Subject: Pallet trucks that drive themselves, 150 a year

Hello,

We run eleven warehouses with our own trucks and our own workshop, so every repair is on our bill. Drivers are hard to find for the night shift. We want a low-lift electric pallet truck that finds its own way, without reflectors or wires in the building, and that a driver of up to 100 kg can also ride and steer.

It carries 2,000 kg with the load's centre 600 mm from the fork face. The pallets are 1000 x 1200 (EN 13698-2) and Euro (EN 13698-1, entered from the long side), with 100 mm openings. Our pallet stands need forks 1,150 mm long and 670 mm over both. Once lifted, a pallet needs at least 90 mm of air under it. Loads stand up to 1,800 mm high, pallet included.

Driving itself, the truck must turn within a radius of 1,850 mm. The empty truck must pass gates 1,100 mm wide, and doors are 2,600 mm high. The goods lift allows 800 kg for the empty truck. We need at least 6 km/h on the level and an 8 % ramp with full load, on dry indoor concrete at 5 to 40 °C.

Our chargers are 48 V. A shift averages 650 W, and we want 7 hours between charges. One fitter must be able to take the battery out without a hoist. The truck has to pass an assessment to ISO 3691-4.

We would take about 150 a year and aim at a price of EUR 35,000 each. We understand that you cut, bend, weld, machine, harden and coat in house or close by, and have suppliers for castings, forgings, gears, mouldings, formed sheet, printed parts, rubber, hydraulics and electronics.

Please let us know what you propose.

Regards,
Fleet engineering

## Design

**1. What the loads ask for**

- The payload weighs 2,000 x 9.81 = 19.6 kN. The lifted frame and battery add about 3.4 kN, so the lift raises 23.0 kN.
- With the load at 600 mm, the fork rollers carry 19.6 x 1,005 / 1,335 = 14.8 kN of it. With their share of the frame that is about 16 kN, or 8 kN a fork.
- Truck, load and rider come to 2,822 kg. At 2 % rolling resistance they need 0.55 kN on the level and 2.76 kN on the 8 % ramp.

**2. Rollers under the load, not a counterweight**

A counterbalanced truck would face 2,000 kg x 0.6 m = 1,200 kg m. An 800 kg truck with its centre 0.5 m behind the front wheels offers 400. So the fork tips stand on rollers.

The truck is two welded frames. The drive frame carries wheel, casters, rider and mast. The load frame carries forks and battery. Two bell cranks below and two links above, all 220 mm long, hold the load frame upright while it rises 120 mm. A single pivot would tip the pallet.

**3. One cylinder lifts both ends**

The cylinder's stroke equals the rise, so it pushes the whole 23.0 kN. A 55 mm bore has 2,376 mm2, which gives 97 bar. The relief valve opens at 115 bar, or 27.3 kN. One cylinder costs less than two, and a 35 mm cross axle keeps the cranks in step.

The cranks push a rod along each fork, which swings the rollers down. With the forks low, the roller's lever is 135 mm and the rod's is 30 mm, so each rod takes 8 x 135 / 30 = 36 kN. A 30 mm bar over 892 mm between pins buckles at about 104 kN; its M20 ends lower that, by how much has to be worked out.

**4. Forks that fit a 100 mm opening**

The fork top is 85 mm above the floor. Each fork is a 6 mm top on two 12 mm flanks. Taking its load as a point at 600 mm, bending is 8 kN x 330 mm, or about 150 MPa, in S355; the rod's push adds about 30. Two 84 mm rollers on a rocking bogie share the 8 kN and follow a 22 mm bottom board. Ramps and an entry roller carry the nose over the boards.

The raised rockers need a relief to clear a Euro pallet's far board. That works only while the pallet stands close to the fork face, so a sensor in the front wall checks for a gap of 10 mm.

**5. One sprung wheel drives and steers**

Two driven wheels could steer by their speed difference, but need two traction motors, gear sets and controllers. The price aim favours one wheel on the centreline, with a sprung caster at each side.

- **Grip.** A rigid wheel would lose contact in a hollow. The wheel's carrier slides 13 mm each way on two posts. Two springs of 145 N/mm, compressed 14 mm, press with 4.1 kN, and the drive unit's weight makes that 4.9 kN. Polyurethane springs inside the coils join in as the load grows. Jack screws restore the preload when the tyre wears.
- **Traction.** The motor gives 8 N m, and 24 at peak. Gears of 64/17 and 33/6 make 20.7 to 1, so after losses in the gears the wheel gets about 154 and 460 N m. The level needs 63 N m and the ramp 317, which is for short runs only. The wheel shaft and bevel shaft run in taper roller bearings.
- **Steering.** Turning the 75 mm wide tyre on the spot under about 10 kN takes roughly 10,000 x 0.6 x 0.019 = 114 N m. A 48 N m geared servo through 90/18 teeth gives about 220 after losses. A slewing ring carries the unit.

**6. The platform folds because of the aisle**

The truck turns about a point between its rollers. A fixed platform would sweep 1,995 mm. Folded up, it leaves the bumper corner outermost at 1,654 mm. So the safety controller bars automatic driving while the platform is down. The platform switch has a break output, and a cut lead bars it too. Heels on the platform's ears stop it against the frame. A 1,000 N rider at its rear edge puts 1,000 x 434 / 79 = 5.5 kN on the two heels.

The tiller steers by wire, because the computer must steer the same wheel without moving the handle.

**7. Seeing over the load**

A lifted load reaches 1,905 mm. A navigation lidar on the body would look straight into it. On a mast, its window starts at 2,206 mm, and the antenna tips end at 2,330. The mast stands on the drive frame, so it doesn't rise with the forks.

Two scanners, a contact bumper, three stop buttons, a presence mat and guard-arm switches feed a PL d safety controller.

**8. The battery sets mass and service**

A shift takes 650 W x 7 h = 4.55 kWh. A lithium iron phosphate pack of 48 V and 100 Ah would hold 4.8 kWh, and miss that once it had lost 5 % of its capacity. The 120 Ah pack holds 5.76 kWh in about 72 kg and lasts the shift down to 79 %. At 250 Wh a litre, its cells take 23 of the 39 litres in its case. Lead-acid used to 80 %, at 35 Wh/kg, would weigh about 160 kg and take the truck over 800 kg.

The pack slides out to the left onto a trolley. The motor controllers are then in reach through two windows in the rear wall.

**9. Cables and hose**

Cables cross between the frames in hanging loops with slack for the lift. Motor cables have slack for 90 degrees of steering each way. Mast cables run inside its legs, beam and column. One hose feeds the cylinder, through an elbow with a burst valve.

**Making it, at 150 a year**

- Frames, forks, cranks and rockers: laser-cut steel, welded. Pin and bush holes are finished after welding, because the heat moves them.
- Pins, shafts, cylinder: turned; the cylinder's bore and rod, the wheel shaft's seats and the rockers' pins are also ground or honed.
- Gears: hobbed; all but the large ring gear are case-hardened. Gear case: ductile iron, sand-cast on one core.
- Deck, lid, rear cover: vacuum-formed ABS, which needs only one-sided forms.
- Tiller head and sensor shells: injection-moulded, for their inner bosses.
- Small covers and throttles: sintered PA12, without tools.
- Bought: motors, brake, bevel set, slewing ring, power pack, battery, casters, rollers, sensors and controllers.

**Assembly**

1. Weld and coat the frames; press in the bushes.
2. Fit casters, tiller bearing, carrier and springs; drop the guide posts in from above.
3. Raise the finished drive unit from below and bolt it to the carrier, then wind up the springs with the jack screws.
4. Fit power pack, controls, cylinder and platform, then covers, tiller and mast.
5. Build rollers, rods and cranks into the forks; pin the two frames together.
6. Slide in the battery, close the sides and the lid, level the forks with the rods and test.

**Check against the brief**

| Target | Verdict |
|---|---|
| 2,000 kg at 600 mm | Not shown yet: 97 bar before friction, against 115; friction, the rods' buckling load and the forks' fatigue life at 180 MPa to be worked out, forks and linkage to be load-tested |
| Forks 1,150 long, 670 over both | Met: tips at 1,150, and 2 x 245 + 180 = 670 |
| 90 mm under the pallet | Met for the 1000 x 1200: 105, and still 97 when the load presses the drive frame 8 down on its springs; missed for the Euro pallet: 83, or 75 under load, because from its long side the forks lift it by the deck boards, 122 above its base; the lift must grow to 90 + 122 - 85 + 8 = 135 mm, with a longer cylinder and a linkage whose raised rockers still clear the far board |
| Pallet types | Met for a Euro pallet that stands close to the fork face, and for the 1000 x 1200 from its short side: forks 85 high in openings of 100 |
| See over 1,800 mm loads | Met: window at 2,206, load top at 1,905, or 1,920 with the longer lift |
| Radius 1,850 mm driving itself | Met only once the platform has been folded up by hand: 1,654, against 1,995 with it down; until then the safety controller bars automatic driving |
| Gate 1,100 empty, door 2,600 mm | Met: 960 and 2,330 |
| 800 kg empty | Met as drawn: about 722; the detector and the longer lift must stay within the other 78 |
| 6 km/h | Met: 6.3 at the motor's rated 3,000 rpm, 7.2 with a rider and both guard arms up; held to 6 when it drives itself |
| 8 % ramp, laden | To be tested: enough torque for short runs, but 317 N m at the wheel is twice the rated 154, so we need your ramp's length to work out its heating; the empty truck's 4.9 kN on the wheel would need a friction of 0.56, but the load presses the wheel down harder |
| 7 h at 650 W | Met: 8.9 when new and fully drained, and 7 until the pack is down to 79 % of its capacity |
| 100 kg rider | To be tested: platform and hinge, and balance in turns |
| Battery out without a hoist | To be tested: the pull that slides 72 kg onto the trolley |
| 5 to 40 °C | To be tested: motor and controllers at 40, battery at 5 |
| 48 V chargers | The voltage fits; charging starts only with a charger's own 12 V and pilot, so please tell us whether yours have them |
| No reflectors or wires | Not shown: the lidar has to find its place by walls and racks alone, on trial in one of your halls |
| ISO 3691-4 | Missed as drawn: no person detection ahead of the forks; to be assessed once the detector is fitted |
| EUR 35,000 | Not costed: parts, hours and moulds have to be priced before release; served by the single drive wheel, single cylinder, laser-cut frames and formed covers |

Weak spots I accept, save the second and third:

- With a rider the truck needs 1,995 mm to turn.
- The scanners sit at the rear corners and don't see ahead of the forks, so travel forks first needs its own limits in the assessment. People there could be run down, so it also needs a safety-rated detector for the path ahead, loaded and empty; its place has to be worked out.
- Braking must stay gentle when the truck is empty, or the fork rollers lift. With a rider, 2.05 kN at the wheel lifts them, and the motor and the brake's first stage are each held to 1.8; that margin has to be tested, and if it fails, both limits lowered and the brake's second stage delayed until the truck stands, on the ramp too.
- The moulds for the two heads are a heavy cost at this volume.
- Each antenna hides about 8 degrees of the lidar's view, toward the rear quarters.

**Blind ahead of the forks**

The model that follows still lacks the detector and the longer lift. Both hold up its release, and so do the brake test and what the table leaves open.

design.py (build123d, millimetres) builds the pieces and their assembly, and ends with product, the parts list, where each made piece names the folder of its shop programs. Its other words: bodies: what moves as one, the first standing still; joins: how the copies of a body hold; joints: a tree, each at 0 in the pose drawn; stops: copies that meet at the end of a range; loops: pins that close a linkage; couples: gears, screws, belts and cables; rolls: how it runs on the floor; springs: their two ends; cables: drawn only; order: each copy with the way it comes from, and how far; show: about six seconds of the product at work; along: threaded on before the wire is fixed; bends: pressed aside as the other moves; carries: the load of its use; yearly: how many are made in a year; spec: the ratings, loads, sizes and flows of such a product; drives: what moves each axis; tools: tool points with their payload; unit: two parts of one bought reducer or screw; tolerances: datums, sizes and fits that matter, by piece. Part 1 of 6:

FILE: design.py
"""Dual-mode autonomous rider pallet truck, 2,000 kg. x runs to the fork tips from the fork face, y to the left, z up."""
import math
from functools import cache

from build123d import *


sin = lambda degrees: math.sin(math.radians(degrees))
cos = lambda degrees: math.cos(math.radians(degrees))
tan = lambda degrees: math.tan(math.radians(degrees))
polar = lambda r, angle, centre=(0, 0): (centre[0] + r * cos(angle), centre[1] + r * sin(angle))
circle_of = lambda r, count, start=0, centre=(0, 0): [polar(r, start + 360 * k / count, centre) for k in range(count)]
corners_of = lambda a, b, centre=(0, 0): [(centre[0] + i * a, centre[1] + j * b) for i in (1, -1) for j in (1, -1)]
SIDES = (1, -1)  # left, right
UP, DOWN, FRONT, REAR, LEFT, RIGHT = (0, 0, 1), (0, 0, -1), (1, 0, 0), (-1, 0, 0), (0, 1, 0), (0, -1, 0)
CUT, KEEP = Mode.SUBTRACT, Mode.INTERSECT
PITCH = {3: 0.5, 4: 0.7, 5: 0.8, 6: 1, 8: 1.25, 10: 1.5, 12: 1.75, 20: 2.5}
CLEAR = {3: 3.4, 4: 4.5, 5: 5.5, 6: 6.6, 8: 9, 10: 11, 12: 13.5}
DOWEL_PRESS, DOWEL_SLIP, CROSS_PIN_PRESS, CROSS_PIN_SLIP, STOP_PRESS = 7.98, 8.05, 9.98, 10.1, 15.96  # reamed seats of ISO 2338 and ISO 8734 pins
SHAFT_FIT, BORE_FIT, SHIM_T = 0.015, 0.025, 0.5  # bearing seats, the middle of m6 and of N7; shims under the inner cups are picked to set the bevel mesh, those behind the outer cups the play
BACKLASH = {2: 0.1, 3: 0.25}  # of each wheel, by module
EDGE_BREAK = 0.3  # cut edges that a hand meets are dressed to this before coating

# Forks, 670 over both: they enter a 1000 x 1200 pallet of EN 13698-2, and the Euro pallet of EN 13698-1 from its long side only
FORK_L, FORK_W, FORK_Y, FORK_TOP, FORK_DEPTH, LIFT = 1150, 180, 245, 85, 55, 120
SKIN_T, FLANK_T, NOSE_X, NOSE_BOTTOM = 6, 12, 735, 9
TAPER_X, TAPER, TAPER_R, NOSE_END, TIP_X, TIP_THREAD, EYE_THREAD = 960, 12, 24, 1084.5, 1085, 12, 24
FORK_UNDER, FORK_LOW, FLANK_Y = FORK_TOP - SKIN_T, FORK_TOP - FORK_DEPTH, (FORK_W - FLANK_T) / 2
EXIT_RAMP, ENTRY_RAMP = (670, 770), 115  # the flanks ride over a pallet's 22 bottom boards on these
ENTRY, ENTRY_D, ENTRY_W, ENTRY_LUG_T, PALLET_EYE = (1045, 39), 50, 40, 8, (0, 125)  # entry rollers and the pallet sensor
ROD_WINDOW, EAR_WINDOW, ROLLER_WINDOW = (678, 46, 88), (789, 50, 20), (930, 160, 84)  # middle, length, width
WINDOW_BULGE, TIP_SCREWS, TIP_EYE_Z = 108, corners_of(16, 19, (1119, 0)), 68
CONDUIT, CONDUIT_SPAN, FLANK_WAY_Z = (10, 8), (10, 950), 200  # the way of the tip sensors' leads
CONDUIT_Y, CONDUIT_Z = FORK_Y + FORK_W / 2 - FLANK_T - CONDUIT[0] / 2, FORK_UNDER - CONDUIT[0] / 2

# Lift linkage, as (x, z) with the forks down
LINK_L, LINK_SLOPE = 220, 21
AXLE, AXLE_D, CRANK_THROW, CRANK_LAG = (-62, 107), 35, 64, 45.5
CRANK_EYE, ROD_PIN = polar(LINK_L, 180 - LINK_SLOPE, AXLE), polar(CRANK_THROW, 270 - CRANK_LAG, AXLE)
LINK_FRONT, LINK_Y = (-228, 610), 310
LINK_REAR = polar(LINK_L, 180 - LINK_SLOPE, LINK_FRONT)
LINK_RAISED = math.degrees(math.asin(LIFT / LINK_L - sin(LINK_SLOPE)))
LIFT_SWITCH, DOWN_SWITCH = (polar(21.5, a + s * 90, polar(94, a, LINK_REAR)) for a, s in ((LINK_RAISED, 1), (-LINK_SLOPE, -1)))  # an upper link covers each over the last 6 of the stroke
ROCKER, ROCKER_THROW, ROCKER_LEAD, ROCKER_Y = (795, 30), 32, 110, 55.5
ROCKER_EAR = polar(ROCKER_THROW, ROCKER_LEAD, ROCKER)
ROLLER_D, ROLLER_W, TANDEM, BOGIE_Y, BOGIE_T, BOGIE_H = 84, 70, 89, 42, 10, 48
BOGIE = (ROLLER_WINDOW[0], ROLLER_D / 2)  # with the forks down it rocks 17 deg until its plates meet the nose top, the tyres still free; a 22 board asks for 14.3
BOGIE_FLANGE, BOGIE_PIN_D, BOGIE_SCREW_R = (46, 5), 19.98, 16.5  # a g6 pin, held square to the rocker by its flange
BOARD_RELIEF = (848, 6, 22)  # the raised rockers clear the far bottom board of a Euro pallet that stands 15 off the fork face
ROD_D, ROD_SPAN, STUD_REACH, FINE_PITCH, TOMMY_D = 30, math.dist(ROD_PIN, ROCKER_EAR), 124, 1.5, 8
ROD_SLOPE = math.degrees(math.atan2(ROD_PIN[1] - ROCKER_EAR[1], ROCKER_EAR[0] - ROD_PIN[0]))
PIN_D, PIN_HOLE, BUSH_OD, LUG_T, EYE_T, CLEVIS_GAP, PIN_PLAY = 20, 20.1, 23, 15, 25, 27, 0.8
PIN_PRESS, AXLE_SEAT, ROLLER_SEAT, HUB_D, HEAD_LAND, ROD_THREAD = 19.96, 42, 16.96, 50, 12, 40
PIN_SINK, KEEPER_THREAD, KEEPER_SEAT = 2, 22, 23  # a countersunk screw in each end of a rocker pin overlaps the flank
CLEVIS_Y, CLEVIS_W = (CLEVIS_GAP + LUG_T) / 2, CLEVIS_GAP + 2 * LUG_T
RAM_FOOT, RAM_LENGTH, RAM_BORE, RAM_ROD, RAM_CLEVIS = (-250, 468), 260, 55, 40, 42
RAM_HEAD = (RAM_FOOT[0], RAM_FOOT[1] + RAM_LENGTH)

# Battery housing
BODY_Y, PANEL_T, HOUSING_T, HOUSING_REAR, HOUSING_BOTTOM = 390, 3, 10, -298, 55
INNER_Y = BODY_Y - PANEL_T - HOUSING_T
FRONT_T, WALL_T, WALL_X, FLOOR_Z, FRONT_TOP, WALL_TOP = 15, 15, -186, 230, 831, 855
PANEL_SCREWS = [(-267, 117), (-260, 559), (-133, 74)]
SIDE_STOP, MODE_KEY, GAUGE, HORN, SOCKET, STRIKER = (-80, 752), (-151, 752), (-95, 612), (-96, 419), (-105, 290), (-112, 150)
BUTTON_HOLE = 22.5  # IEC 60947 panel hole
BATTERY, BATTERY_X, FORK_WAY = (165, 540, 440), -100, (-32, 314)
BATTERY_SCREWS, BATTERY_POSTS, BATTERY_FOOT, DOOR_TOP = [(BATTERY_X + s * 55, 290) for s in SIDES], (255, 222, -95), (300, 5), 715  # the battery slides out to the left
MAIN_FUSE, BATTERY_PLUG, CHARGE_FUSE, CHARGE_CONTACTOR = (75, 801), (170, 801), (135, 745), (255, 745)  # on the front wall, under the lid
WALL_SCREWS = [*((c[0] + s * 45, c[1]) for c in (MAIN_FUSE, CHARGE_FUSE, CHARGE_CONTACTOR) for s in SIDES), *((BATTERY_PLUG[0] - 29, BATTERY_PLUG[1] + s * 16) for s in SIDES)]
GUARD_W, GUARD_Y, GUARD_SPAN = 20, 384, (88, 860)  # a strip closes the gap that opens behind each side cover in the lift
CABLE_HOLE, WALL_WAYS, BRIDGE_WAY = 40, [(135, 770), (-135, 770), (-80, 770)], (-130, 770)  # cable ways
CLIP_Z, CLIP_OUT, CLIP_REACH = 715, 10, 16
CLIP_SCREWS = [(y + math.copysign(CLIP_REACH, y), CLIP_Z) for y, _ in WALL_WAYS[:2]]

# Drive frame
BULKHEAD_X, BULKHEAD_T, SKIRT_T, SKIRT_REAR, SKIRT_R, SKIRT_TOP = -301, 15, 8, -590, 190, 302
BULKHEAD_BACK = BULKHEAD_X - BULKHEAD_T
BASE_Z, BASE_T, BUMPER_Y, BUMPER_REAR, BUMPER_W, BUMPER_H, BUMPER_Z = 60, 12, 480, -698, 22, 26, 63  # it clears the foot of a 16 % ramp
RAIL_LIP, RAIL_T, RAIL_WAY, RAIL_WAY_Z = 8, 2, 8, 69  # a channel backs the contact strip over its whole height, and its lips hold it
SHELF_Z, SHELF_T, UPPER_Z, TOP_Z, TOP_T, WEB_Y, WEB_REAR = 150, 20, 550, 800, 12, LINK_Y - CLEVIS_GAP / 2, -462
VENTS, VENT, VENT_PITCH, VENT_SLOPE, VENT_AT = 10, (62, 7), 17, 20, (-342, 330)
CASTER, CASTER_D, CASTER_TRAIL, CASTER_BOLTS = (-425, 275), 100, 32, (62, 40)
CASTER_PIVOT, CASTER_SWING, CASTER_SPRING, CASTER_SPRING_Y, CASTER_SPRING_Z = (42, CASTER_D / 2), 11, (32, 22, 60), 44, 60  # each stays on its stop up to 1.1 kN, which keeps the ridden truck upright in a turn
SCANNER_ANGLE, SCANNER_OUT, HOOD_Z, HOOD_T = 136, 56, 147, 5
CONTROL_T, CONTROL_Z = 6, 595

# Drive unit, about the steering axis
STEER_X, WHEEL_D, WHEEL_W = -405, 230, 75
WHEEL_Z = WHEEL_D / 2
GEAR_M, MOTOR_TEETH, GEAR_TEETH, BEVEL_RATIO = 2, 17, 64, 33 / 6
BEVEL_Y, GEAR_Z = GEAR_M * (MOTOR_TEETH + GEAR_TEETH) / 2, 256
RING_M, RING_TEETH, STEER_TEETH = 3, 90, 18
STEER_Y = RING_M * (RING_TEETH + STEER_TEETH) / 2
CASE_Y, CASE_TOP, CASE_SIDE, CASE_FLOOR, LID_T, DRAFT = 60, 296, 128, 248, 20, 1.5
LID_TOP = CASE_TOP + LID_T
RING_TOP = LID_TOP + 44
CARRIER_Z, CARRIER_T = RING_TOP + 36, 20
CARRIER_TOP, MOTOR_TOP = CARRIER_Z + CARRIER_T, LID_TOP + 230
LID_SCREWS, LID_DOWELS, LID_DOWEL_DEPTH = circle_of(98, 6, 0, (0, CASE_Y)), circle_of(98, 2, 30, (0, CASE_Y)), 13
RING_SCREWS, SLEW_SCREWS, MOTOR_SCREWS = circle_of(98, 6), circle_of(118, 6), circle_of(77, 4, 45)
CAP_SCREWS, WHEEL_BOLTS, BRAKE_SCREWS, SERVO_SCREWS = circle_of(76, 6), circle_of(42, 5, 90), circle_of(56, 3, 30), corners_of(36, 36)
PINION_SEAT, RETAINER_Z, RETAINER, RETAINER_SCREWS, TAPER_W, NECK_R = 188, CASE_FLOOR - 2, (78, 44, 10), circle_of(32, 3, 90), 16.25, 38
CONE_BACKS = (PINION_SEAT + TAPER_W, RETAINER_Z - SHIM_T - TAPER_W)  # two 30205, face to face
FILLER, RING_LIP, SLEW_SEAT, STEER_STOP, STOP_SLEEVE = (0, 138), (228, 214.05, 3), 23, 95, (13.9, 8.5, 30)
MOTOR_PILOT, SERVO_PILOT, RING, CROWN_SEAT = 60.05, 62.05, (216, 176, 44), (30, 8, 4, 79, 70)
CROWN_HUB, WHEEL_SEAT, TOOTH_SENSOR = 50, 22, (0, -RING_M * RING_TEETH / 2)
MOTOR_PINION, FIRST_WHEEL, STEERING_PINION = (GEAR_M, MOTOR_TEETH, 28, 16.02, 5, 2.3), (GEAR_M, GEAR_TEETH, 26, 25.02, 8, 3.3), (RING_M, STEER_TEETH, 26, 22.02, 6, 2.8)  # module, teeth, width, bore, keyway
POST_Y, POST_D, POST_FOOT, SLEEVE_Z, SLEEVE_L, SLEEVE, GUIDE_BUSH, TRAVEL = 245, 30, 24, 190, 234, (50, 32), (34, 30), 13
SPRING_OD, SPRING_WIRE, SPRING_COILS, SPRING_FREE, SPRING_FITTED = 66, 10, 4, 114, 100  # 145 N/mm each
SPRING_Z, SEAT_T, JACK_X, JACK_DIMPLE = UPPER_Z - SPRING_FITTED, 12, 42, (10.5, 3)  # two jack screws under each seat wind the preload on, and make up for tyre wear
STOP_TUBE, POST_KEEPER = (42, 32), (STEER_X - 23, POST_Y)
BUFFER, END_STOP_Y = (42, 31, SPRING_FITTED - 1), (66, 90)  # hollow springs of 90 Shore A polyurethane, 220 N/mm each: the rated load uses 8 of the travel at most, and two tabs of the bulkhead end it

# Covers: deck, lid and rear cover share one raked frame
RAKE_ANGLE, RAKE_AT = 7, (-333, 874)
RAKE = Location((RAKE_AT[0], 0, RAKE_AT[1]), (0, RAKE_ANGLE, 0))
rake_z = lambda x: RAKE_AT[1] - (x - RAKE_AT[0]) * tan(RAKE_ANGLE)  # height of the covers' parting at x
rake_x = lambda z: RAKE_AT[0] + (z - RAKE_AT[1]) * tan(RAKE_ANGLE)  # the rear cover's front edge at z
rake_u = lambda x, w: (x - RAKE_AT[0] - w * sin(RAKE_ANGLE)) / cos(RAKE_ANGLE)
COVER_T, COVER_Y, COVER_DEPTH, COVER_H, COVER_DRAFT, RECESS_DEPTH, LIP_Z = 3.5, 385, 200, 630, 6, 181, -84
COVER_SCREWS, COVER_SCREW_U = (-45, -530), -20
flank_y = lambda u, inset=0: COVER_Y + u * tan(COVER_DRAFT) - inset / cos(COVER_DRAFT)
LUG_TAP = (COVER_SCREW_U + COVER_T * sin(COVER_DRAFT), flank_y(COVER_SCREW_U) - COVER_T * cos(COVER_DRAFT), 0)
DECK_T, LID_WALL, DECK_R, WING_Z, PLATEAU_Z, TRAY_Z, TRAY_Y, SEAM, SEAM_GAP = 3.2, 3.1, 8, 27, 62, 21, (228, 326), 122, 13
LID_DRAFT = 5  # the lid's rear skirt shuts the battery box down to the rear wall, and leans so that its gap to the deck stays even in the lift
CUP, CUP_D, BUTTON_Z, DECK_STOP, DECK_BUTTONS = (-18, 268), 82, 31, (-16, -276), [(-46, -216), (-4, -216)]
TAB_T, TAB_REACH, TAB_THREAD = 12, 74, 14
DECK_SCREWS = [(rake_u(BULKHEAD_X + TAB_REACH, top - DECK_T), y, top) for y, top in ((345, WING_Z), (-345, WING_Z), (0, PLATEAU_Z))]
LID_FIXINGS = [(rake_u(-FRONT_T - TAB_REACH, WING_Z - LID_WALL), s * 356, WING_Z) for s in SIDES]  # the battery plug has 45 to be drawn 25
TAB_DOWN, LUG_DOWN = (-sin(RAKE_ANGLE), -cos(RAKE_ANGLE), 0), (sin(COVER_DRAFT), -cos(COVER_DRAFT), 0)

# Platform, guard arms and tiller
HINGE, PLATFORM_TILT, PLATFORM_SPAN, PLATFORM_Y, PLATFORM_R, EAR_Y = (-622, 205), 3, (-434, -22), 228, 55, 121
TREAD_Z, TREAD_T, MAT_T, SOLE_T, RIM_T = -12, 4, 5, 3, 20
SOLE_Z = TREAD_Z - TREAD_T - MAT_T
LEVER, GAS_TOP, STUD_H = polar(70, 45), (-522, UPPER_Z + LUG_T / 2), 13
GAS_Y, GAS_TAP = EAR_Y - LUG_T / 2 - STUD_H, (GAS_TOP[0], EAR_Y - LUG_T / 2, 0)
ARM_AT, ARM_D, ARM_WALL, ARM_R, ARM_ROOT, ARM_OUT, ARM_DROP, ARM_SPLAY, ARM_TRAIL = (-540, 950), 32, 3, 64, 66, 338, 385, 7.5, 3.5
PAD_FROM, PAD_L, BOLSTER_Y, BRACKET_T, BRACKET_REAR = 102, 362, 113, 25, -27
TILLER_X, TILT_AT, TILT, TURRET_Z, TURRET_D, TURRET_H, CHEEK_Y, CHEEK_T = -380, (5, 1070), 85, 938, 148, 47, 48, 20
STOP_R, STOP_PIN, HEAD_X, GRIP_Z, BELLY_TRAVEL = 38, (16, 120), -30, 322, 4
TILT_ENDS, TILT_DIMPLE = [polar(36, 90 - s * TILT / 2) for s in SIDES], (24, 10)  # the arm's switch loses the cheek at both ends of the tilt, and the brake falls
TURRET_WAY = (56, 16, 30)  # reach, width and depth of the slot that leads the cables round the shroud

# Mast
FOOT, FOOT_Y, FOOT_SPAN, FOOT_BOLTS = (80, 50, 5), 211, (755, 955), (775, 830)
LEG, BEAM, BEAM_SPAN, BEAM_Z = (80, 30, 3), (100, 50, 4), (-276, -54), 1120
LEG_TOP, BEAM_TOP = (-232, BEAM[0] / 2, BEAM_Z), BEAM_Z + BEAM[1] / 2  # the legs meet the beam's sides, and stay a finger's 25 from the rising lid; their bends are mitres
COLUMN_X, COLUMN_D, COLUMN_WALL, COLUMN_SPAN = -101, 80, 6, (BEAM_TOP + 14, 2160)
COLLAR_SCREWS, COLLAR_FLOOR, DRIVER_HOLE = circle_of(31, 4, 45), 14, 18
COLLAR_R, COLUMN_SCREW_Z, COLUMN_SCREW_WAYS = 46, 27, [(*p, 0) for p in circle_of(1, 4)]
BEAM_WAY, COLUMN_WAY, COLUMN_WAYS = 25, 20, (1589, 2040)  # cable ways
SCREEN_AT, SCREEN, SCREEN_TILT, SCREEN_SCREWS = (-219, 1612), (250, 180, 30), 11, (1556, 1622)
HEAD_Y, HEAD_REAR, HEAD_FRONT, HEAD_TOP, HEAD_SCREWS = 56, -108, 58, 2203, (1915, 2125)
LAMP, ANTENNA, SPOT, STRIP_Z, CAMERA_Z, HEIGHT = (-42, 1963), (-60, 78, 2112), (2, 108, 2056), 2150, 1970, 2330


# ---------------------------------------------------------------- sketch and feature helpers
def outline(points, mode=Mode.ADD):
    """A closed outline through (x, y) or (x, y, corner radius)."""
    spots, ends, edges = [Vector(p[0], p[1]) for p in points], [], []
    for k, (point, here) in enumerate(zip(points, spots)):
        r = point[2] if len(point) > 2 else 0
        back, on = (spots[k - 1] - here).normalized(), (spots[(k + 1) % len(spots)] - here).normalized()
        half = back.get_angle(on) / 2
        ends.append((here + back * (r / tan(half)), here + (back + on).normalized() * (r / sin(half) - r), here + on * (r / tan(half))) if r else (here,))
    for k, end in enumerate(ends):
        if len(end) == 3:
            edges.append(Edge.make_three_point_arc(*end))
        if (ends[(k + 1) % len(ends)][0] - end[-1]).length > 1e-6:
            edges.append(Edge.make_line(end[-1], ends[(k + 1) % len(ends)][0]))
    add(Face(Wire(edges)), mode=mode)


def inside_of(points, inset):
    """The corners of an outline that runs an inset inside the given one."""
    spots, moved = [Vector(p[0], p[1]) for p in points], []
    hand = math.copysign(1, sum(a.cross(b).Z for a, b in zip(spots, spots[1:] + spots[:1])))
    for k, (point, here) in enumerate(zip(points, spots)):
        a, b = (Vector(0, 0, hand).cross(run.normalized()) for run in (here - spots[k - 1], spots[(k + 1) % len(spots)] - here))
        corner = here + (a + b) * (inset / (1 + a.dot(b)))
        moved.append((corner.X, corner.Y, *(max(r - inset * math.copysign(1, hand * a.cross(b).Z), 0) for r in point[2:])))
    return moved


def mirrored(half, axis="x"):
    """The points of one half, followed by their mirror images across the axis."""
    flip = (lambda p: (p[0], -p[1], *p[2:])) if axis == "x" else (lambda p: (-p[0], *p[1:]))
    return [*half, *(flip(p) for p in half[::-1] if flip(p) != tuple(p))]


def wrap(circles):
    """The outline of a band laid round circles (x, y, r), given anticlockwise."""
    runs, edges = [], []
    for a, b in zip(circles, circles[1:] + circles[:1]):
        runs.append(math.degrees(math.atan2(b[1] - a[1], b[0] - a[0]) - math.acos((a[2] - b[2]) / math.dist(a[:2], b[:2]))))
    for k, (here, ahead) in enumerate(zip(circles, circles[1:] + circles[:1])):
        turn = (runs[k] - runs[k - 1]) % 360
        edges.append(Edge.make_three_point_arc(*(polar(here[2], runs[k - 1] + turn * f, here) for f in (0, 0.5, 1))))
        edges.append(Edge.make_line(polar(here[2], runs[k], here), polar(ahead[2], runs[k], ahead)))
    add(Face(Wire(edges)))


def holes(d, points):
    with Locations(*[tuple(p[:2]) for p in points]):
        Circle(d / 2, mode=CUT)


def windows(length, width, r, points, angle=0):
    with Locations(*points):
        RectangleRounded(length, width, r, rotation=angle, mode=CUT)


def thick(t):
    """Extrudes the sketch into a plate, half to each side."""
    extrude(amount=t / 2, both=True)


def break_edges(skins):
    """Chamfers the cut edges round a plate's two sides, but not the lines where it is bent."""
    edges = [edge for face in skins for edge in face.edges()]
    chamfer([edge for edge in edges if edges.count(edge) == 1], EDGE_BREAK)


def turned(profile, plane=Plane.XZ, mode=Mode.ADD):
    """Revolves a half section (r, z) about the plane's upright axis."""
    with BuildSketch(plane, mode=Mode.PRIVATE) as half:
        outline(profile)
    revolve(half.sketch, Axis(plane.origin, plane.y_dir), mode=mode)


def sleeve(outer, inner, z0, z1, edge=0.5):
    """A turned ring with broken edges."""
    a, b = outer / 2, inner / 2
    turned([(b + edge, z0), (a - edge, z0), (a, z0 + edge), (a, z1 - edge), (a - edge, z1), (b + edge, z1), (b, z1 - edge), (b, z0 + edge)])


def pattern(start, way):
    """One place or a list of places, all facing the same way."""
    return Locations(*[Plane(spot, z_dir=way) for spot in (start if isinstance(start, list) else [start])])


def rod(start, way, d, length, mode=Mode.ADD):
    with pattern(start, way):
        Cylinder(d / 2, length, align=(Align.CENTER, Align.CENTER, Align.MIN), mode=mode)


def bore(start, way, d, depth):
    rod(start, way, d, depth, CUT)


def plate_holes(d, points, t):
    """Holes that are drilled through a plate after its edges are dressed."""
    bore([(*p[:2], t / 2) for p in points], DOWN, d, t)


def tapped(start, way, size, depth):
    """A blind metric thread, with its core hole three pitches deeper."""
    bore(start, way, size, depth)
    bore(start, way, round(size - PITCH[size] + 0.001, 1), depth + 3 * PITCH[size])


def countersunk(start, way, size, depth):
    """Seat and clearance hole for an ISO 10642 screw."""
    bore(start, way, CLEAR[size], depth)
    with pattern(start, way):
        Cone(1.12 * size, size / 2, 0.62 * size, align=(Align.CENTER, Align.CENTER, Align.MIN), mode=CUT)


def block(x, y, z, r=0, mode=Mode.ADD):
    """A box between limits, with upright edges of radius r."""
    with BuildSketch(Plane.XY.offset(min(z)), mode=Mode.PRIVATE) as plan:
        outline([(x[0], y[0], r), (x[1], y[0], r), (x[1], y[1], r), (x[0], y[1], r)])
    extrude(plan.sketch, abs(z[1] - z[0]), dir=UP, mode=mode)


def drafted(plane, points, height, inset=0, r=0, mode=Mode.ADD, lean=DRAFT):
    """A moulded boss that rises from the plane with draft and a rounded rim; with an inset, the room inside its wall."""
    with BuildPart(mode=Mode.PRIVATE) as boss:
        with BuildSketch(plane):
            outline(inside_of(points, inset))
        extrude(amount=height - inset, dir=plane.z_dir)
        draft(boss.faces().sort_by(Axis(plane.origin, plane.z_dir))[1:-1], plane, lean)
        if r > inset:
            fillet(boss.faces().sort_by(Axis(plane.origin, plane.z_dir))[-1].edges(), r - inset)
    add(boss.part, mode=mode)


def flared(start, way, d, length, mode=Mode.ADD):
    """A moulded round that widens with the draft."""
    with pattern(start, way):
        Cone(d / 2, d / 2 + length * tan(DRAFT), length, align=(Align.CENTER, Align.CENTER, Align.MIN), mode=mode)


def blend(part, parting, r):
    """Rounds the creases that the last feature made in a moulded half; those in its parting stay sharp."""
    fillet(part.edges(Select.NEW).filter_by(lambda edge: parting.to_local_coords(edge @ 0.5).Z > 0.1), r)


def teeth(module, count):
    """The outline of a 20 degree involute wheel, with a tooth on +x."""
    pitch_r, involute = module * count / 2, lambda a: math.degrees(math.tan(a) - a)
    base, root, tip = pitch_r * cos(20), pitch_r - 1.25 * module, pitch_r + module
    half = lambda r: 90 / count - math.degrees(BACKLASH[module] / 2 / pitch_r) + involute(math.radians(20)) - involute(math.acos(min(base / r, 1)))
    foot, edges = max(base, root), []
    flank = (foot, (foot + tip) / 2, tip)
    for k in range(count):
        a, b = 360 * k / count, 360 * (k + 1) / count
        edges += [Edge.make_three_point_arc(*(polar(r, a + s * half(r)) for r in flank)) for s in SIDES]
        edges.append(Edge.make_three_point_arc(*(polar(tip, a + f * half(tip)) for f in (-1, 0, 1))))
        edges.append(Edge.make_three_point_arc(*(polar(root, angle) for angle in (a + half(root), (a + b) / 2, b - half(root)))))
        edges += [Edge.make_line(polar(root, a + s * half(root)), polar(foot, a + s * half(root))) for s in SIDES if foot > root]
    add(Face(Wire(edges)))


def keyed(d, key, depth):
    """A bore with a DIN 6885 keyway toward +x."""
    Circle(d / 2, mode=CUT)
    Rectangle(d / 2 + depth, key, align=(Align.MIN, Align.CENTER), mode=CUT)


def keyseat(d, key, depth, z, length):
    """A DIN 6885 form A seat in the +x side of a shaft along z."""
    with BuildSketch(Plane.YZ.offset(d / 2 - depth), mode=Mode.PRIVATE) as seat:
        with Locations((0, z)):
            SlotOverall(length, key, rotation=90)
    extrude(seat.sketch, key, dir=FRONT, mode=CUT)


# ---------------------------------------------------------------- placing
def at(point, way=UP, x=None):
    return Location(Plane(point, x_dir=x, z_dir=way))


def side(y, spot=(0, 0)):
    """For a plate drawn as seen from the right, with its middle at y."""
    return Location((spot[0], y, spot[1]), (90, 0, 0))


def across(x):
    """For a plate drawn in y and z, with its middle at x."""
    return Location(Plane.YZ.offset(x))


def on_y(spot, y, s=1):
    """For a round piece whose axis points to side s, at (x, z)."""
    return at((spot[0], y, spot[1]), (0, s, 0), FRONT)


def flat(z, x=0, y=0, turn=0):
    return Location((x, y, z), (0, 0, turn))


# ---------------------------------------------------------------- forks and battery housing
def make_fork_top():
    with BuildPart() as part:
        with BuildSketch():
            outline(mirrored([(0, FORK_W / 2), (NOSE_X, FORK_W / 2)]))
            windows(*ROD_WINDOW[1:], 4, [(ROD_WINDOW[0], 0)])
        thick(SKIN_T)
        break_edges(part.faces().filter_by(Axis.Z))
    return part.part


make_tip_conduit = lambda: make_ring(*CONDUIT, CONDUIT_SPAN[1] - CONDUIT_SPAN[0])


taper_y = lambda x: FORK_W / 2 - (x - TAPER_X) * tan(TAPER)
TIP_PLAN = [(FORK_L - 8, taper_y(FORK_L - 8), 30), (FORK_L + 2, 0, 120)]


def make_nose_top():
    with BuildPart() as part:
        with BuildSketch():
            outline(mirrored([(NOSE_X, FORK_W / 2), (TAPER_X, FORK_W / 2, TAPER_R + FLANK_T), *TIP_PLAN]))
            windows(*EAR_WINDOW[1:], 3, [(EAR_WINDOW[0], s * ROCKER_Y) for s in SIDES])
            windows(*ROLLER_WINDOW[1:], 6, [(ROLLER_WINDOW[0], 0)])
            holes(WINDOW_BULGE, [(ROLLER_WINDOW[0], 0)])
        thick(SKIN_T)
        break_edges(part.faces().filter_by(Axis.Z))
        countersunk([(x, y, SKIN_T / 2) for x, y in TIP_SCREWS], DOWN, 5, SKIN_T)
    return part.part


FLANK_EDGE = [(-FRONT_T, FORK_UNDER), (-FRONT_T, FLOOR_Z), (WALL_X, FLOOR_Z), (WALL_X, 90, 20), (-110, FORK_LOW, 30), (EXIT_RAMP[0], FORK_LOW, 100), (EXIT_RAMP[1], NOSE_BOTTOM, 100)]  # heel


def make_fork_flank(s):
    """One plate from the heel to the tip, bent in at the nose."""
    with BuildPart() as part:
        with BuildSketch():
            end, inner, back = (NOSE_END, taper_y(NOSE_END)), FORK_W / 2 - FLANK_T, WALL_X - FLANK_T
            plan = [(back, FORK_W / 2), (TAPER_X, FORK_W / 2, TAPER_R + FLANK_T), end, polar(FLANK_T, 270 - TAPER, end), (TAPER_X - FLANK_T * tan(TAPER / 2), inner, TAPER_R), (back, inner)]
            outline([(p[0], s * p[1], *p[2:]) for p in plan])
        extrude(amount=FLOOR_Z + FLANK_T, dir=UP)
        with BuildSketch(Plane.XZ):
            outline([(FORK_L, NOSE_BOTTOM), (FORK_L, FORK_UNDER), *FLANK_EDGE])
            holes(SKIRT_WAY, [(FORK_WAY[0], FLANK_WAY_Z)])
        extrude(amount=FORK_W, both=True, mode=KEEP)
        split(bisect_by=Plane((end[0], s * end[1], FORK_LOW), z_dir=(*polar(NOSE_BOTTOM - FORK_LOW, -s * TAPER), ENTRY_RAMP)), keep=Keep.TOP)
        break_edges(part.faces().filter_by(lambda face: abs(face.normal_at().Y) > cos(2 * TAPER)))
        for d, (x, z) in ((AXLE_SEAT, AXLE), (PIN_PRESS, ROCKER)):
            bore((x, s * FORK_W / 2, z), (0, -s, 0), d, FLANK_T)
        with pattern((ROCKER[0], s * FORK_W / 2, ROCKER[1]), (0, -s, 0)):
            Cone(KEEPER_SEAT / 2, KEEPER_SEAT / 2 - PIN_SINK, PIN_SINK, align=(Align.CENTER, Align.CENTER, Align.MIN), mode=CUT)
    return part.part


def make_fork_tip():
    with BuildPart() as part:
        with BuildSketch(Plane.XY.offset(FORK_LOW)):
            outline(mirrored([(TIP_X, taper_y(TIP_X), 2), *TIP_PLAN]))
        extrude(amount=FORK_UNDER - FORK_LOW, dir=UP)
        tapped([(x, y, FORK_UNDER) for x, y in TIP_SCREWS], DOWN, 5, TIP_THREAD)
        bore((TIP_X, 0, TIP_EYE_Z), FRONT, 12, EYE_THREAD)
        bore((TIP_X, 0, TIP_EYE_Z), FRONT, 11, FORK_L - TIP_X)
    return part.part


def make_front_wall():
    with BuildPart() as part:
        with BuildSketch():
            inner, outer = FORK_Y - FORK_W / 2 - 0.5, FORK_Y + FORK_W / 2 + 0.5
            outline(mirrored([(inner, HOUSING_BOTTOM), (inner, FORK_UNDER), (outer, FORK_UNDER), (outer, HOUSING_BOTTOM), (BODY_Y - PANEL_T, HOUSING_BOTTOM), (BODY_Y - PANEL_T, FRONT_TOP)], "y"))
        thick(FRONT_T)
        break_edges(part.faces().filter_by(Axis.Z))
        plate_holes(12, [PALLET_EYE], FRONT_T)
        tapped([(*p, -FRONT_T / 2) for p in WALL_SCREWS], UP, 5, 8)
    return part.part


def make_rear_wall():
    with BuildPart() as part:
        with BuildSketch():
            outline(mirrored([(INNER_Y, FLOOR_Z), (INNER_Y, WALL_TOP)], "y"))
            windows(226, 250, 20, [(s * 158, 565) for s in SIDES])  # the motor controllers are changed through these
            holes(CABLE_HOLE, WALL_WAYS)
            holes(DRIVER_HOLE, MAST_BOLTS)
            holes(5, CLIP_SCREWS)
        thick(WALL_T)
    return part.part


def make_housing_bridge():  # it takes the cylinder's push across to the front wall
    with BuildPart() as part:
        with BuildSketch():
            outline([(WALL_X, DOOR_TOP), (-FRONT_T, DOOR_TOP), (-FRONT_T, FRONT_TOP - 6), (WALL_X, FRONT_TOP - 6)])
            holes(CABLE_HOLE, [BRIDGE_WAY])
        thick(WALL_T)
    return part.part


def make_battery_floor():
    with BuildPart() as part:
        with BuildSketch():
            outline(mirrored([(WALL_X, INNER_Y), (-FRONT_T, INNER_Y)]))
            holes(8, BATTERY_SCREWS)
            holes(COLUMN_WAY, [(FORK_WAY[0], -FORK_WAY[1])])
        thick(WALL_T)
    return part.part


def make_battery_keeper():  # the battery's far foot slides under it
    with BuildPart() as part:
        with BuildSketch():
            throat = BATTERY_FOOT[1] + 0.3
            outline([(-26, 0), (0, 0), (0, throat), (10, throat), (16, throat + 4), (16, 20, 3), (-26, 20, 8)])
        thick(TAB_T)
    return part.part


HOUSING_FOOT = [(HOUSING_REAR, 88), (-230, 88), (-185, HOUSING_BOTTOM)]
HORN_SCREWS, SOCKET_SCREWS, GAUGE_SCREWS = [[(c[0] + s * a, c[1]) for s in SIDES] for c, a in ((HORN, 52), (SOCKET, 68), (GAUGE, 33))]


def make_housing_side(s):
    with BuildPart() as part:
        with BuildSketch():
            sill = FLOOR_Z + WALL_T - 1
            door = [(-FRONT_T, sill), (WALL_X, sill, 3), (WALL_X, DOOR_TOP, 3), (-FRONT_T, DOOR_TOP)] if s > 0 else []
            rear = HOUSING_REAR + GUARD_W + 1
            outline([(rear, HOUSING_FOOT[0][1]), *HOUSING_FOOT[1:], (-FRONT_T, HOUSING_BOTTOM), *door, (-FRONT_T, FRONT_TOP), (WALL_X - WALL_T, WALL_TOP), (WALL_X - WALL_T, 700, 10), (rear, 700, 10)])
            holes(44, [AXLE, LINK_FRONT, CRANK_EYE, SIDE_STOP])
            if s > 0:
                holes(44, [MODE_KEY])
            else:
                holes(76, [HORN])
                windows(52, 28, 4, [GAUGE])
        thick(HOUSING_T)
        break_edges(part.faces().filter_by(Axis.Z))
        plate_holes(6, PANEL_SCREWS, HOUSING_T)
        plate_holes(5, [STRIKER] if s > 0 else HORN_SCREWS, HOUSING_T)
        if s < 0:
            plate_holes(4, GAUGE_SCREWS, HOUSING_T)
    return part.part


def make_side_cover(s):
    with BuildPart() as part:
        with BuildSketch():
            outline([*HOUSING_FOOT, (0, HOUSING_BOTTOM, 3), (0, rake_z(0) - 1, 3), (HOUSING_REAR, rake_z(HOUSING_REAR) - 1, 3)])
            holes(BUTTON_HOLE, [SIDE_STOP])
            holes(CLEAR[6], PANEL_SCREWS)
            if s > 0:
                holes(BUTTON_HOLE, [MODE_KEY])
                windows(96, 56, 8, [SOCKET])
                holes(CLEAR[5], [*SOCKET_SCREWS, STRIKER])
            else:
                holes(6, [HORN, *circle_of(12, 6, 0, HORN), *circle_of(24, 12, 0, HORN), *circle_of(35, 18, 0, HORN)])
                windows(52, 28, 4, [GAUGE])
                holes(CLEAR[4], GAUGE_SCREWS)
        thick(PANEL_T)
        break_edges(part.faces().filter_by(Axis.Z))
    return part.part


def make_finger_guard():
    with BuildPart() as part:
        with BuildSketch():
            outline([(BULKHEAD_X, GUARD_SPAN[0]), (BULKHEAD_X + GUARD_W, GUARD_SPAN[0], 3), (BULKHEAD_X + GUARD_W, GUARD_SPAN[1], 3), (BULKHEAD_X, GUARD_SPAN[1])])
            holes(32, [CRANK_EYE])  # the crank's pin passes here
        thick(PANEL_T)
    return part.part


def make_striker_plate():
    with BuildPart() as part:
        with BuildSketch():
            RectangleRounded(66, 50, 8)
        thick(SKIN_T)
        countersunk((0, 0, SKIN_T / 2), DOWN, 5, SKIN_T)
    return part.part


def make_lug(reach, r, root, t=LUG_T, hole=PIN_HOLE):
    """An eye at the origin whose welded root lies reach away along x, between two heights."""
    with BuildPart() as part:
        with BuildSketch():
            way = math.copysign(1, reach)
            outline([(reach, root[0]), (-way * r, -r, r - 4), (-way * r, r, r - 4), (reach, root[1])])
            holes(hole, [(0, 0)])
        thick(t)
    return part.part


make_link_lug = lambda: make_lug(WALL_X - WALL_T - LINK_FRONT[0], 24, (-30, 30))
make_entry_lug = lambda: make_lug(TIP_X - ENTRY[0], 19, (FORK_LOW - ENTRY[1], 19), ENTRY_LUG_T)
make_ram_lug = lambda: make_lug(WALL_X - WALL_T - RAM_HEAD[0], 24, (-24, 30))
make_ram_seat = lambda: make_lug(BULKHEAD_X - RAM_FOOT[0], 24, (-27, 27))
make_crank_lug = lambda: make_lug(BULKHEAD_X - CRANK_EYE[0], 28, (-45, 45), EYE_T, BUSH_OD)
PLATFORM_SWITCH = (0, -45)  # the ear covers it while the platform is down
STAY_SWITCH = (DOWN_SWITCH[0] - LINK_REAR[0], DOWN_SWITCH[1] - LINK_REAR[1])


def make_link_stay():
    with BuildPart() as part:
        add(make_lug(BULKHEAD_BACK - LINK_REAR[0], 24, (-88, 60)))
        bore((*STAY_SWITCH, -LUG_T / 2), UP, 12, LUG_T)
    return part.part


def make_hinge_lug():
    with BuildPart() as part:
        with BuildSketch():
            root = SKIRT_REAR - HINGE[0]
            outline([(root, -66), (-19, -62, 15), (-19, 19, 15), (root, 30)])
            holes(PIN_HOLE, [(0, 0)])
            holes(12, [PLATFORM_SWITCH])
        thick(LUG_T)
    return part.part


def make_crank_plate():
    with BuildPart() as part:
        with BuildSketch():
            wrap([(*AXLE, 38), (*CRANK_EYE, 27), (*ROD_PIN, 22)])
            holes(HUB_D + 0.4, [AXLE])
            holes(PIN_HOLE, [CRANK_EYE, ROD_PIN])
        thick(LUG_T)
    return part.part


HUB_L, HUB_BORE, CROSS_PIN_Y = FORK_W - 2 * FLANK_T - 10, AXLE_D + 0.05, 54


def make_crank_hub():
    with BuildPart() as part:
        sleeve(HUB_D, HUB_BORE, -HUB_L / 2, HUB_L / 2, 1)
        bore((-HUB_D / 2, 0, CROSS_PIN_Y), FRONT, CROSS_PIN_PRESS, HUB_D)
    return part.part


def make_cross_axle():
    with BuildPart() as part:
        half, r = FORK_Y + FORK_W / 2, AXLE_D / 2
        turned([(0, -half), (r - 1, -half), (r, 1 - half), (r, half - 1), (r - 1, half), (0, half)])
        for s in SIDES:
            bore((-r, 0, s * (FORK_Y + CROSS_PIN_Y)), FRONT, CROSS_PIN_SLIP, AXLE_D)
    return part.part


def make_upper_link():
    with BuildPart() as part:
        with BuildSketch():
            SlotCenterToCenter(LINK_L, 48)
            holes(BUSH_OD, [(s * LINK_L / 2, 0) for s in SIDES])
        thick(EYE_T)
    return part.part


EYE_L, HEAD_FLAT, HEAD_L = 110, 13.5, 2 * ROCKER_Y - LUG_T - 1
EYE_COLLAR, EYE_STUD_L, ROD_FROM, TOMMY_Z = 30, 76, 156, 70
ROD_L = ROD_SPAN - ROD_FROM - STUD_REACH


def make_push_rod():
    """A turnbuckle between a fine and a coarse thread: one turn makes it 1 longer, which levels the fork with the pins in place."""
    with BuildPart() as part:
        rod((0, 0, 0), UP, ROD_D, ROD_L)
        tapped((0, 0, ROD_L), DOWN, 20, ROD_THREAD)
        bore((0, 0, 0), UP, 20, ROD_THREAD)
        bore((0, 0, 0), UP, 20 - FINE_PITCH, ROD_THREAD + 3 * FINE_PITCH)
        bore((-ROD_D / 2, 0, TOMMY_Z), FRONT, TOMMY_D, ROD_D)  # for a tommy bar
    return part.part


def make_eye_stud():
    with BuildPart() as part:
        r = ROD_D / 2
        turned([(0, 0), (r, 0), (r, EYE_COLLAR - 1), (r - 1, EYE_COLLAR), (10, EYE_COLLAR), (10, EYE_STUD_L - 1), (9, EYE_STUD_L), (0, EYE_STUD_L)])
    return part.part


def make_rod_eye():
    with BuildPart() as part:
        with BuildSketch():
            Circle(22)
            outline(mirrored([(0, ROD_D / 2), (EYE_L, ROD_D / 2)]))
            holes(BUSH_OD, [(0, 0)])
        thick(EYE_T)
    return part.part


def make_rod_head():
    with BuildPart() as part:
        sleeve(30, BUSH_OD, -HEAD_L / 2, HEAD_L / 2)
        block((-16, -HEAD_FLAT), (-16, 16), (-HEAD_LAND, HEAD_LAND), mode=CUT)
    return part.part


STUD_L, STUD_THREAD = STUD_REACH - HEAD_FLAT + 30, 60


def make_rod_stud():
    with BuildPart() as part:
        turned([(0, 0), (10, 0), (10, STUD_L - 2), (8, STUD_L), (0, STUD_L)])
    return part.part


def make_rod_gusset():
    """About the rod's head, which it stiffens from the stud to one end."""
    with BuildPart() as part:
        with BuildSketch():
            outline([(-15, 10), (-15, HEAD_L / 2 - 2), (-21, HEAD_L / 2 - 2), (-60, 14), (-60, 10)])
        thick(FLANK_T)
    return part.part


BOGIE_SCREWS, FLANGE_HOLES = circle_of(BOGIE_SCREW_R, 3, 60, BOGIE), circle_of(BOGIE_SCREW_R, 3, 60)


def make_rocker_arm():
    with BuildPart() as part:
        with BuildSketch():
            wrap([(*ROCKER, ROCKER[1] - NOSE_BOTTOM), (*BOGIE, BOGIE_H / 2), (*ROCKER_EAR, 20)])
            holes(2 * BOARD_RELIEF[2], [BOARD_RELIEF])
            holes(31.3, [ROCKER])
            holes(PIN_PRESS, [ROCKER_EAR])
            holes(PIN_D, [BOGIE])
            holes(5, BOGIE_SCREWS)
        thick(LUG_T)
    return part.part


ROCKER_HUB_L = FORK_W - 2 * FLANK_T - 2
HUB_FLAT, HUB_LAND, HUB_TURN = 14, 12, -32  # a flat clears the rod at full lift; the welding jig sets the hub by it


def make_rocker_hub():
    with BuildPart() as part:
        end, r = ROCKER_HUB_L / 2, BUSH_OD / 2
        turned(mirrored([(r, end - 0.5), (r + 0.5, end), (15, end), (15.5, end - 0.5)]))
        block((-16, -HUB_FLAT), (-16, 16), (-HUB_LAND, HUB_LAND), mode=CUT)
    return part.part


ROCKER_W = 2 * ROCKER_Y + LUG_T
ROCKER_PIN_L, EAR_PLAY, PULLER_THREAD = FORK_W - 2 * PIN_SINK, 0.2, 12


def make_rocker_pin():
    with BuildPart() as part:
        r = PIN_D / 2
        turned([(0, 0), (r - 0.5, 0), (r, 0.5), (r, ROCKER_PIN_L - 0.5), (r - 0.5, ROCKER_PIN_L), (0, ROCKER_PIN_L)])
        for z, way in ((0, UP), (ROCKER_PIN_L, DOWN)):
            tapped((0, 0, z), way, 10, KEEPER_THREAD)
            with pattern((0, 0, z - way[2] * PIN_SINK), way):
                Cone(11.2, 5, 6.2, align=(Align.CENTER, Align.CENTER, Align.MIN), mode=CUT)  # ISO 10642 M10
    return part.part


def make_clipped_pin(grip, play, land):
    """The grip begins at z = 0, and the groove of a DIN 471 circlip lies past each end of it."""
    with BuildPart() as part:
        r, groove = PIN_D / 2, grip / 2 + play
        end = groove + 1.3 + land
        turned([(a, b + grip / 2) for a, b in mirrored([(0, end), (r - 1, end), (r, end - 1), (r, groove + 1.3), (9.5, groove + 1.3), (9.5, groove), (r, groove)])])
    return part.part


make_ear_pin = lambda: make_clipped_pin(ROCKER_W, EAR_PLAY, 2.5)


BOGIE_PIN_L, BOGIE_UNDERCUT = ROCKER_W / 2 - BOGIE_Y + BOGIE_T / 2, (19.2, 2)


def bogie_pin_section(d):
    """The flange lies below z = 0; the grinding wheel runs out in the undercut."""
    r, rim, t, neck, run_out = d / 2, BOGIE_FLANGE[0] / 2, BOGIE_FLANGE[1], BOGIE_UNDERCUT[0] / 2, BOGIE_UNDERCUT[1]
    return [(0, -t), (rim - 0.5, -t), (rim, 0.5 - t), (rim, 0), (neck, 0), (neck, run_out), (r, run_out), (r, BOGIE_PIN_L - r + 9), (9, BOGIE_PIN_L), (0, BOGIE_PIN_L)]


def make_bogie_pin():
    with BuildPart() as part:
        turned(bogie_pin_section(BOGIE_PIN_D))
        bore([(x, y, 0) for x, y in FLANGE_HOLES], DOWN, CLEAR[5], BOGIE_FLANGE[1])
    return part.part


def make_headed_pin(grip):
    """Head below z = 0, and the groove of a DIN 471 circlip past the grip."""
    with BuildPart() as part:
        r, groove = PIN_D / 2, grip + PIN_PLAY
        turned([(0, -4), (13, -4), (13.5, -3.5), (13.5, 0), (r, 0), (r, groove), (9.5, groove), (9.5, groove + 1.3), (r, groove + 1.3), (r, groove + 4.5), (r - 1, groove + 5.5), (0, groove + 5.5)])
    return part.part


RAM_GRIP, HINGE_GRIP, TILT_GRIP = RAM_CLEVIS + 2 * LUG_T, 2 * (EAR_Y + PIN_PLAY + 1.5 * LUG_T), 2 * (CHEEK_Y + CHEEK_T)
make_pivot_pin = lambda: make_headed_pin(CLEVIS_W)
make_ram_pin = lambda: make_headed_pin(RAM_GRIP)
make_tilt_pin = lambda: make_headed_pin(TILT_GRIP)
make_hinge_rod = lambda: make_clipped_pin(HINGE_GRIP, PIN_PLAY, 4.2)


def make_bogie_plate():
    with BuildPart() as part:
        with BuildSketch():
            SlotCenterToCenter(TANDEM, BOGIE_H)
            holes(ROLLER_SEAT, [(s * TANDEM / 2, 0) for s in SIDES])
            holes(BUSH_OD, [(0, 0)])
        thick(BOGIE_T)
    return part.part

def make_roller_axle():
    with BuildPart() as part:
        end, shoulder, seat = BOGIE_Y + BOGIE_T / 2, BOGIE_Y - BOGIE_T / 2, ROLLER_W / 2 - 15
        turned(mirrored([(0, end), (8, end), (8.5, end - 0.5), (8.5, shoulder), (9.5, shoulder), (9.99, shoulder - 0.5), (9.99, seat), (12.5, seat)]))  # g6 seats of two 6204, whose outer rings turn
    return part.part


def make_load_roller():
    with BuildPart() as part:
        end = ROLLER_W / 2
        turned(mirrored([(20, end - 15), ((47 - BORE_FIT) / 2, end - 15), ((47 - BORE_FIT) / 2, end), (ROLLER_D / 2, end, 3)]))
    return part.part


def make_entry_roller():
    with BuildPart() as part:
        turned(mirrored([(PIN_D / 2 + 0.15, ENTRY_W / 2), (ENTRY_D / 2, ENTRY_W / 2, 3)]))
    return part.part


# ---------------------------------------------------------------- lift cylinder, about its lower pin
BARREL_D, BARREL_FLOOR, BARREL_TOP, PISTON_L, GLAND_D, GLAND_L = 70, 62, 226, 22, 60, 20
PORT_Z, PORT_FACE, PORT_SPOT, PORT_THREAD, OIL_WAY, VENT_Z, SPANNER_HOLES = 49, 33, 22, 13, 16, 198, circle_of(30, 2)
SEAL_Z, GUIDE_Z = BARREL_FLOOR + 4, BARREL_FLOOR + 14


def make_barrel():
    with BuildPart() as part:
        r, wall, seat, eye = RAM_BORE / 2, BARREL_D / 2, BARREL_TOP - GLAND_L - 1, RAM_ROD / 2
        turned([(0, -eye), (eye - 1, -eye), (eye, 1 - eye), (eye, 36), (wall - 1, 36), (wall, 37), (wall, BARREL_TOP - 1), (wall - 1, BARREL_TOP), (GLAND_D / 2, BARREL_TOP), (GLAND_D / 2, seat), (r + 1, seat), (r, seat - 3),
                (r, BARREL_FLOOR), (OIL_WAY / 2, BARREL_FLOOR), (OIL_WAY / 2, PORT_Z - 3), (0, PORT_Z - 3)])
        bore((0, -eye, 0), LEFT, PIN_HOLE, RAM_ROD)
        bore((0, -wall, PORT_Z), LEFT, PORT_SPOT, wall - PORT_FACE)
        for d, depth in ((14, PORT_THREAD), (12.5, PORT_THREAD + 4.5), (5, PORT_FACE)):  # ISO 9974 port M14 x 1.5, sealed on its spot face
            bore((0, -PORT_FACE, PORT_Z), LEFT, d, depth)
        bore((0, -wall, VENT_Z), LEFT, 3, 10)  # the rod side breathes here
    return part.part


def make_piston_rod():
    with BuildPart() as part:
        r, low, high, top = RAM_BORE / 2 - 0.15, BARREL_FLOOR, BARREL_FLOOR + PISTON_L, RAM_LENGTH + 20
        grooves = [p for floor, z, width in ((22.5, SEAL_Z, 6), (26, GUIDE_Z, 4.2)) for p in ((r, z), (floor, z), (floor, z + width), (r, z + width))]
        turned([(0, low), (r - 1, low), (r, low + 1), *grooves, (r, high), (RAM_ROD / 2, high), (RAM_ROD / 2, top - 2), (RAM_ROD / 2 - 2, top), (0, top)])
        bore((0, -20, RAM_LENGTH), LEFT, PIN_HOLE, 40)
    return part.part


def make_gland():
    with BuildPart() as part:
        low, r = BARREL_FLOOR + PISTON_L + LIFT, RAM_ROD / 2 + 0.05
        turned([(r, low), (27, low), (27, low + 3), (28.5, low + 3), (30, low + 4.5), (30, BARREL_TOP - 4), (28.5, BARREL_TOP - 4), (28.5, BARREL_TOP), (35, BARREL_TOP), (35, BARREL_TOP + 6), (24, BARREL_TOP + 6), (24, BARREL_TOP + 1), (r, BARREL_TOP + 1)])
        bore([(x, y, BARREL_TOP + 6) for x, y in SPANNER_HOLES], DOWN, 4, 3)  # for a pin spanner
    return part.part


CONTROL_SCREWS, PACK_SCREWS = corners_of(262, 72, (0, CONTROL_Z)), [(-135, 700), (-105, 700)]
BOARD_AT, BOARD, BOARD_PITCH = (130, 735), (120, 80, 1.6), (55, 35)
BOARD_HOLES, BOARD_TAPS = corners_of(*BOARD_PITCH), [(*p, -BULKHEAD_T / 2) for p in corners_of(*BOARD_PITCH, BOARD_AT)]
MAST_BOLTS, CASTER_HOLES = [(s * FOOT_Y, z) for s in SIDES for z in FOOT_BOLTS], corners_of(*CASTER_BOLTS, CASTER)
PLUGS = {"supply": (-42, -31), "safety": (-23, -31), "hydraulics": (-2, -31), "lamps": (27, -31), "computer": (-37, 31), "lift": (-10, 31), "forks": (24, 31), "tiller": (53, 4)}
HOSE_HOLE, FUSE_WAY, FUSE_BOX = (-110, 478), (-162, 475), (-175, 585)  # the fuses are reached behind the rear cover
FUSE_BOX_SCREWS = [(FUSE_BOX[0], FUSE_BOX[1] + s * 45) for s in SIDES]
SHELF_WAY, SHELF_HOLE = (-530, 225), 30
CABLE_HOLES = [(-60, 762), (40, 762), (215, 475), (-215, 475), (215, 700)]


def make_bulkhead():
    with BuildPart() as part:
        with BuildSketch():
            edge, foot = BODY_Y - SKIRT_T, (FOOT_Y + FOOT[1] / 2, FOOT_Y - FOOT[1] / 2)
            tab = [(END_STOP_Y[0], 440, 4), *((y, CARRIER_TOP + TRAVEL, 3) for y in END_STOP_Y), (END_STOP_Y[1], 440, 4)]
            outline(mirrored([*tab, (176, 440, 20), (176, BASE_Z), (edge, BASE_Z), (edge, 866, 4), (322, 866, 4), (322, TOP_Z, 6), (foot[0], TOP_Z, 6), (foot[0], 860, 4), (foot[1], 860, 4), (foot[1], TOP_Z, 6), (22, TOP_Z, 6), (22, 902, 4)], "y"))
            windows(CLEVIS_GAP + 4, 146, 3, [(s * LINK_Y, 675) for s in SIDES])
            holes(CABLE_HOLE, [*CABLE_HOLES, HOSE_HOLE, FUSE_WAY])
        thick(BULKHEAD_T)
        break_edges(part.faces().filter_by(Axis.Z))
        for d, spots in ((5, FUSE_BOX_SCREWS), (10, MAST_BOLTS), (CLEAR[8], PACK_SCREWS), (6, CONTROL_SCREWS)):
            plate_holes(d, spots, BULKHEAD_T)
        for spot in BOARD_TAPS:
            tapped(spot, UP, 3, 8)
    return part.part


def make_seat_doubler():
    """It stiffens the bulkhead behind the cylinder's seat."""
    with BuildPart() as part:
        with BuildSketch():
            RectangleRounded(160, 70, 10)
        thick(BULKHEAD_T)
    return part.part


COVER_GAP, NOTCH_Z, SLOT_Z = 2, 268, 140.5
SKIRT_WAY, SCANNER_WAY_Z, SWITCH_WAY = 14, 122, (-182, 184)  # cable ways
beside_cover = lambda z: (rake_x(z) + COVER_GAP, z)
SKIRT_EDGE = [(*beside_cover(SKIRT_TOP), 3), beside_cover(RAKE_AT[1] - 2), (BULKHEAD_X, rake_z(BULKHEAD_X) - 2)]
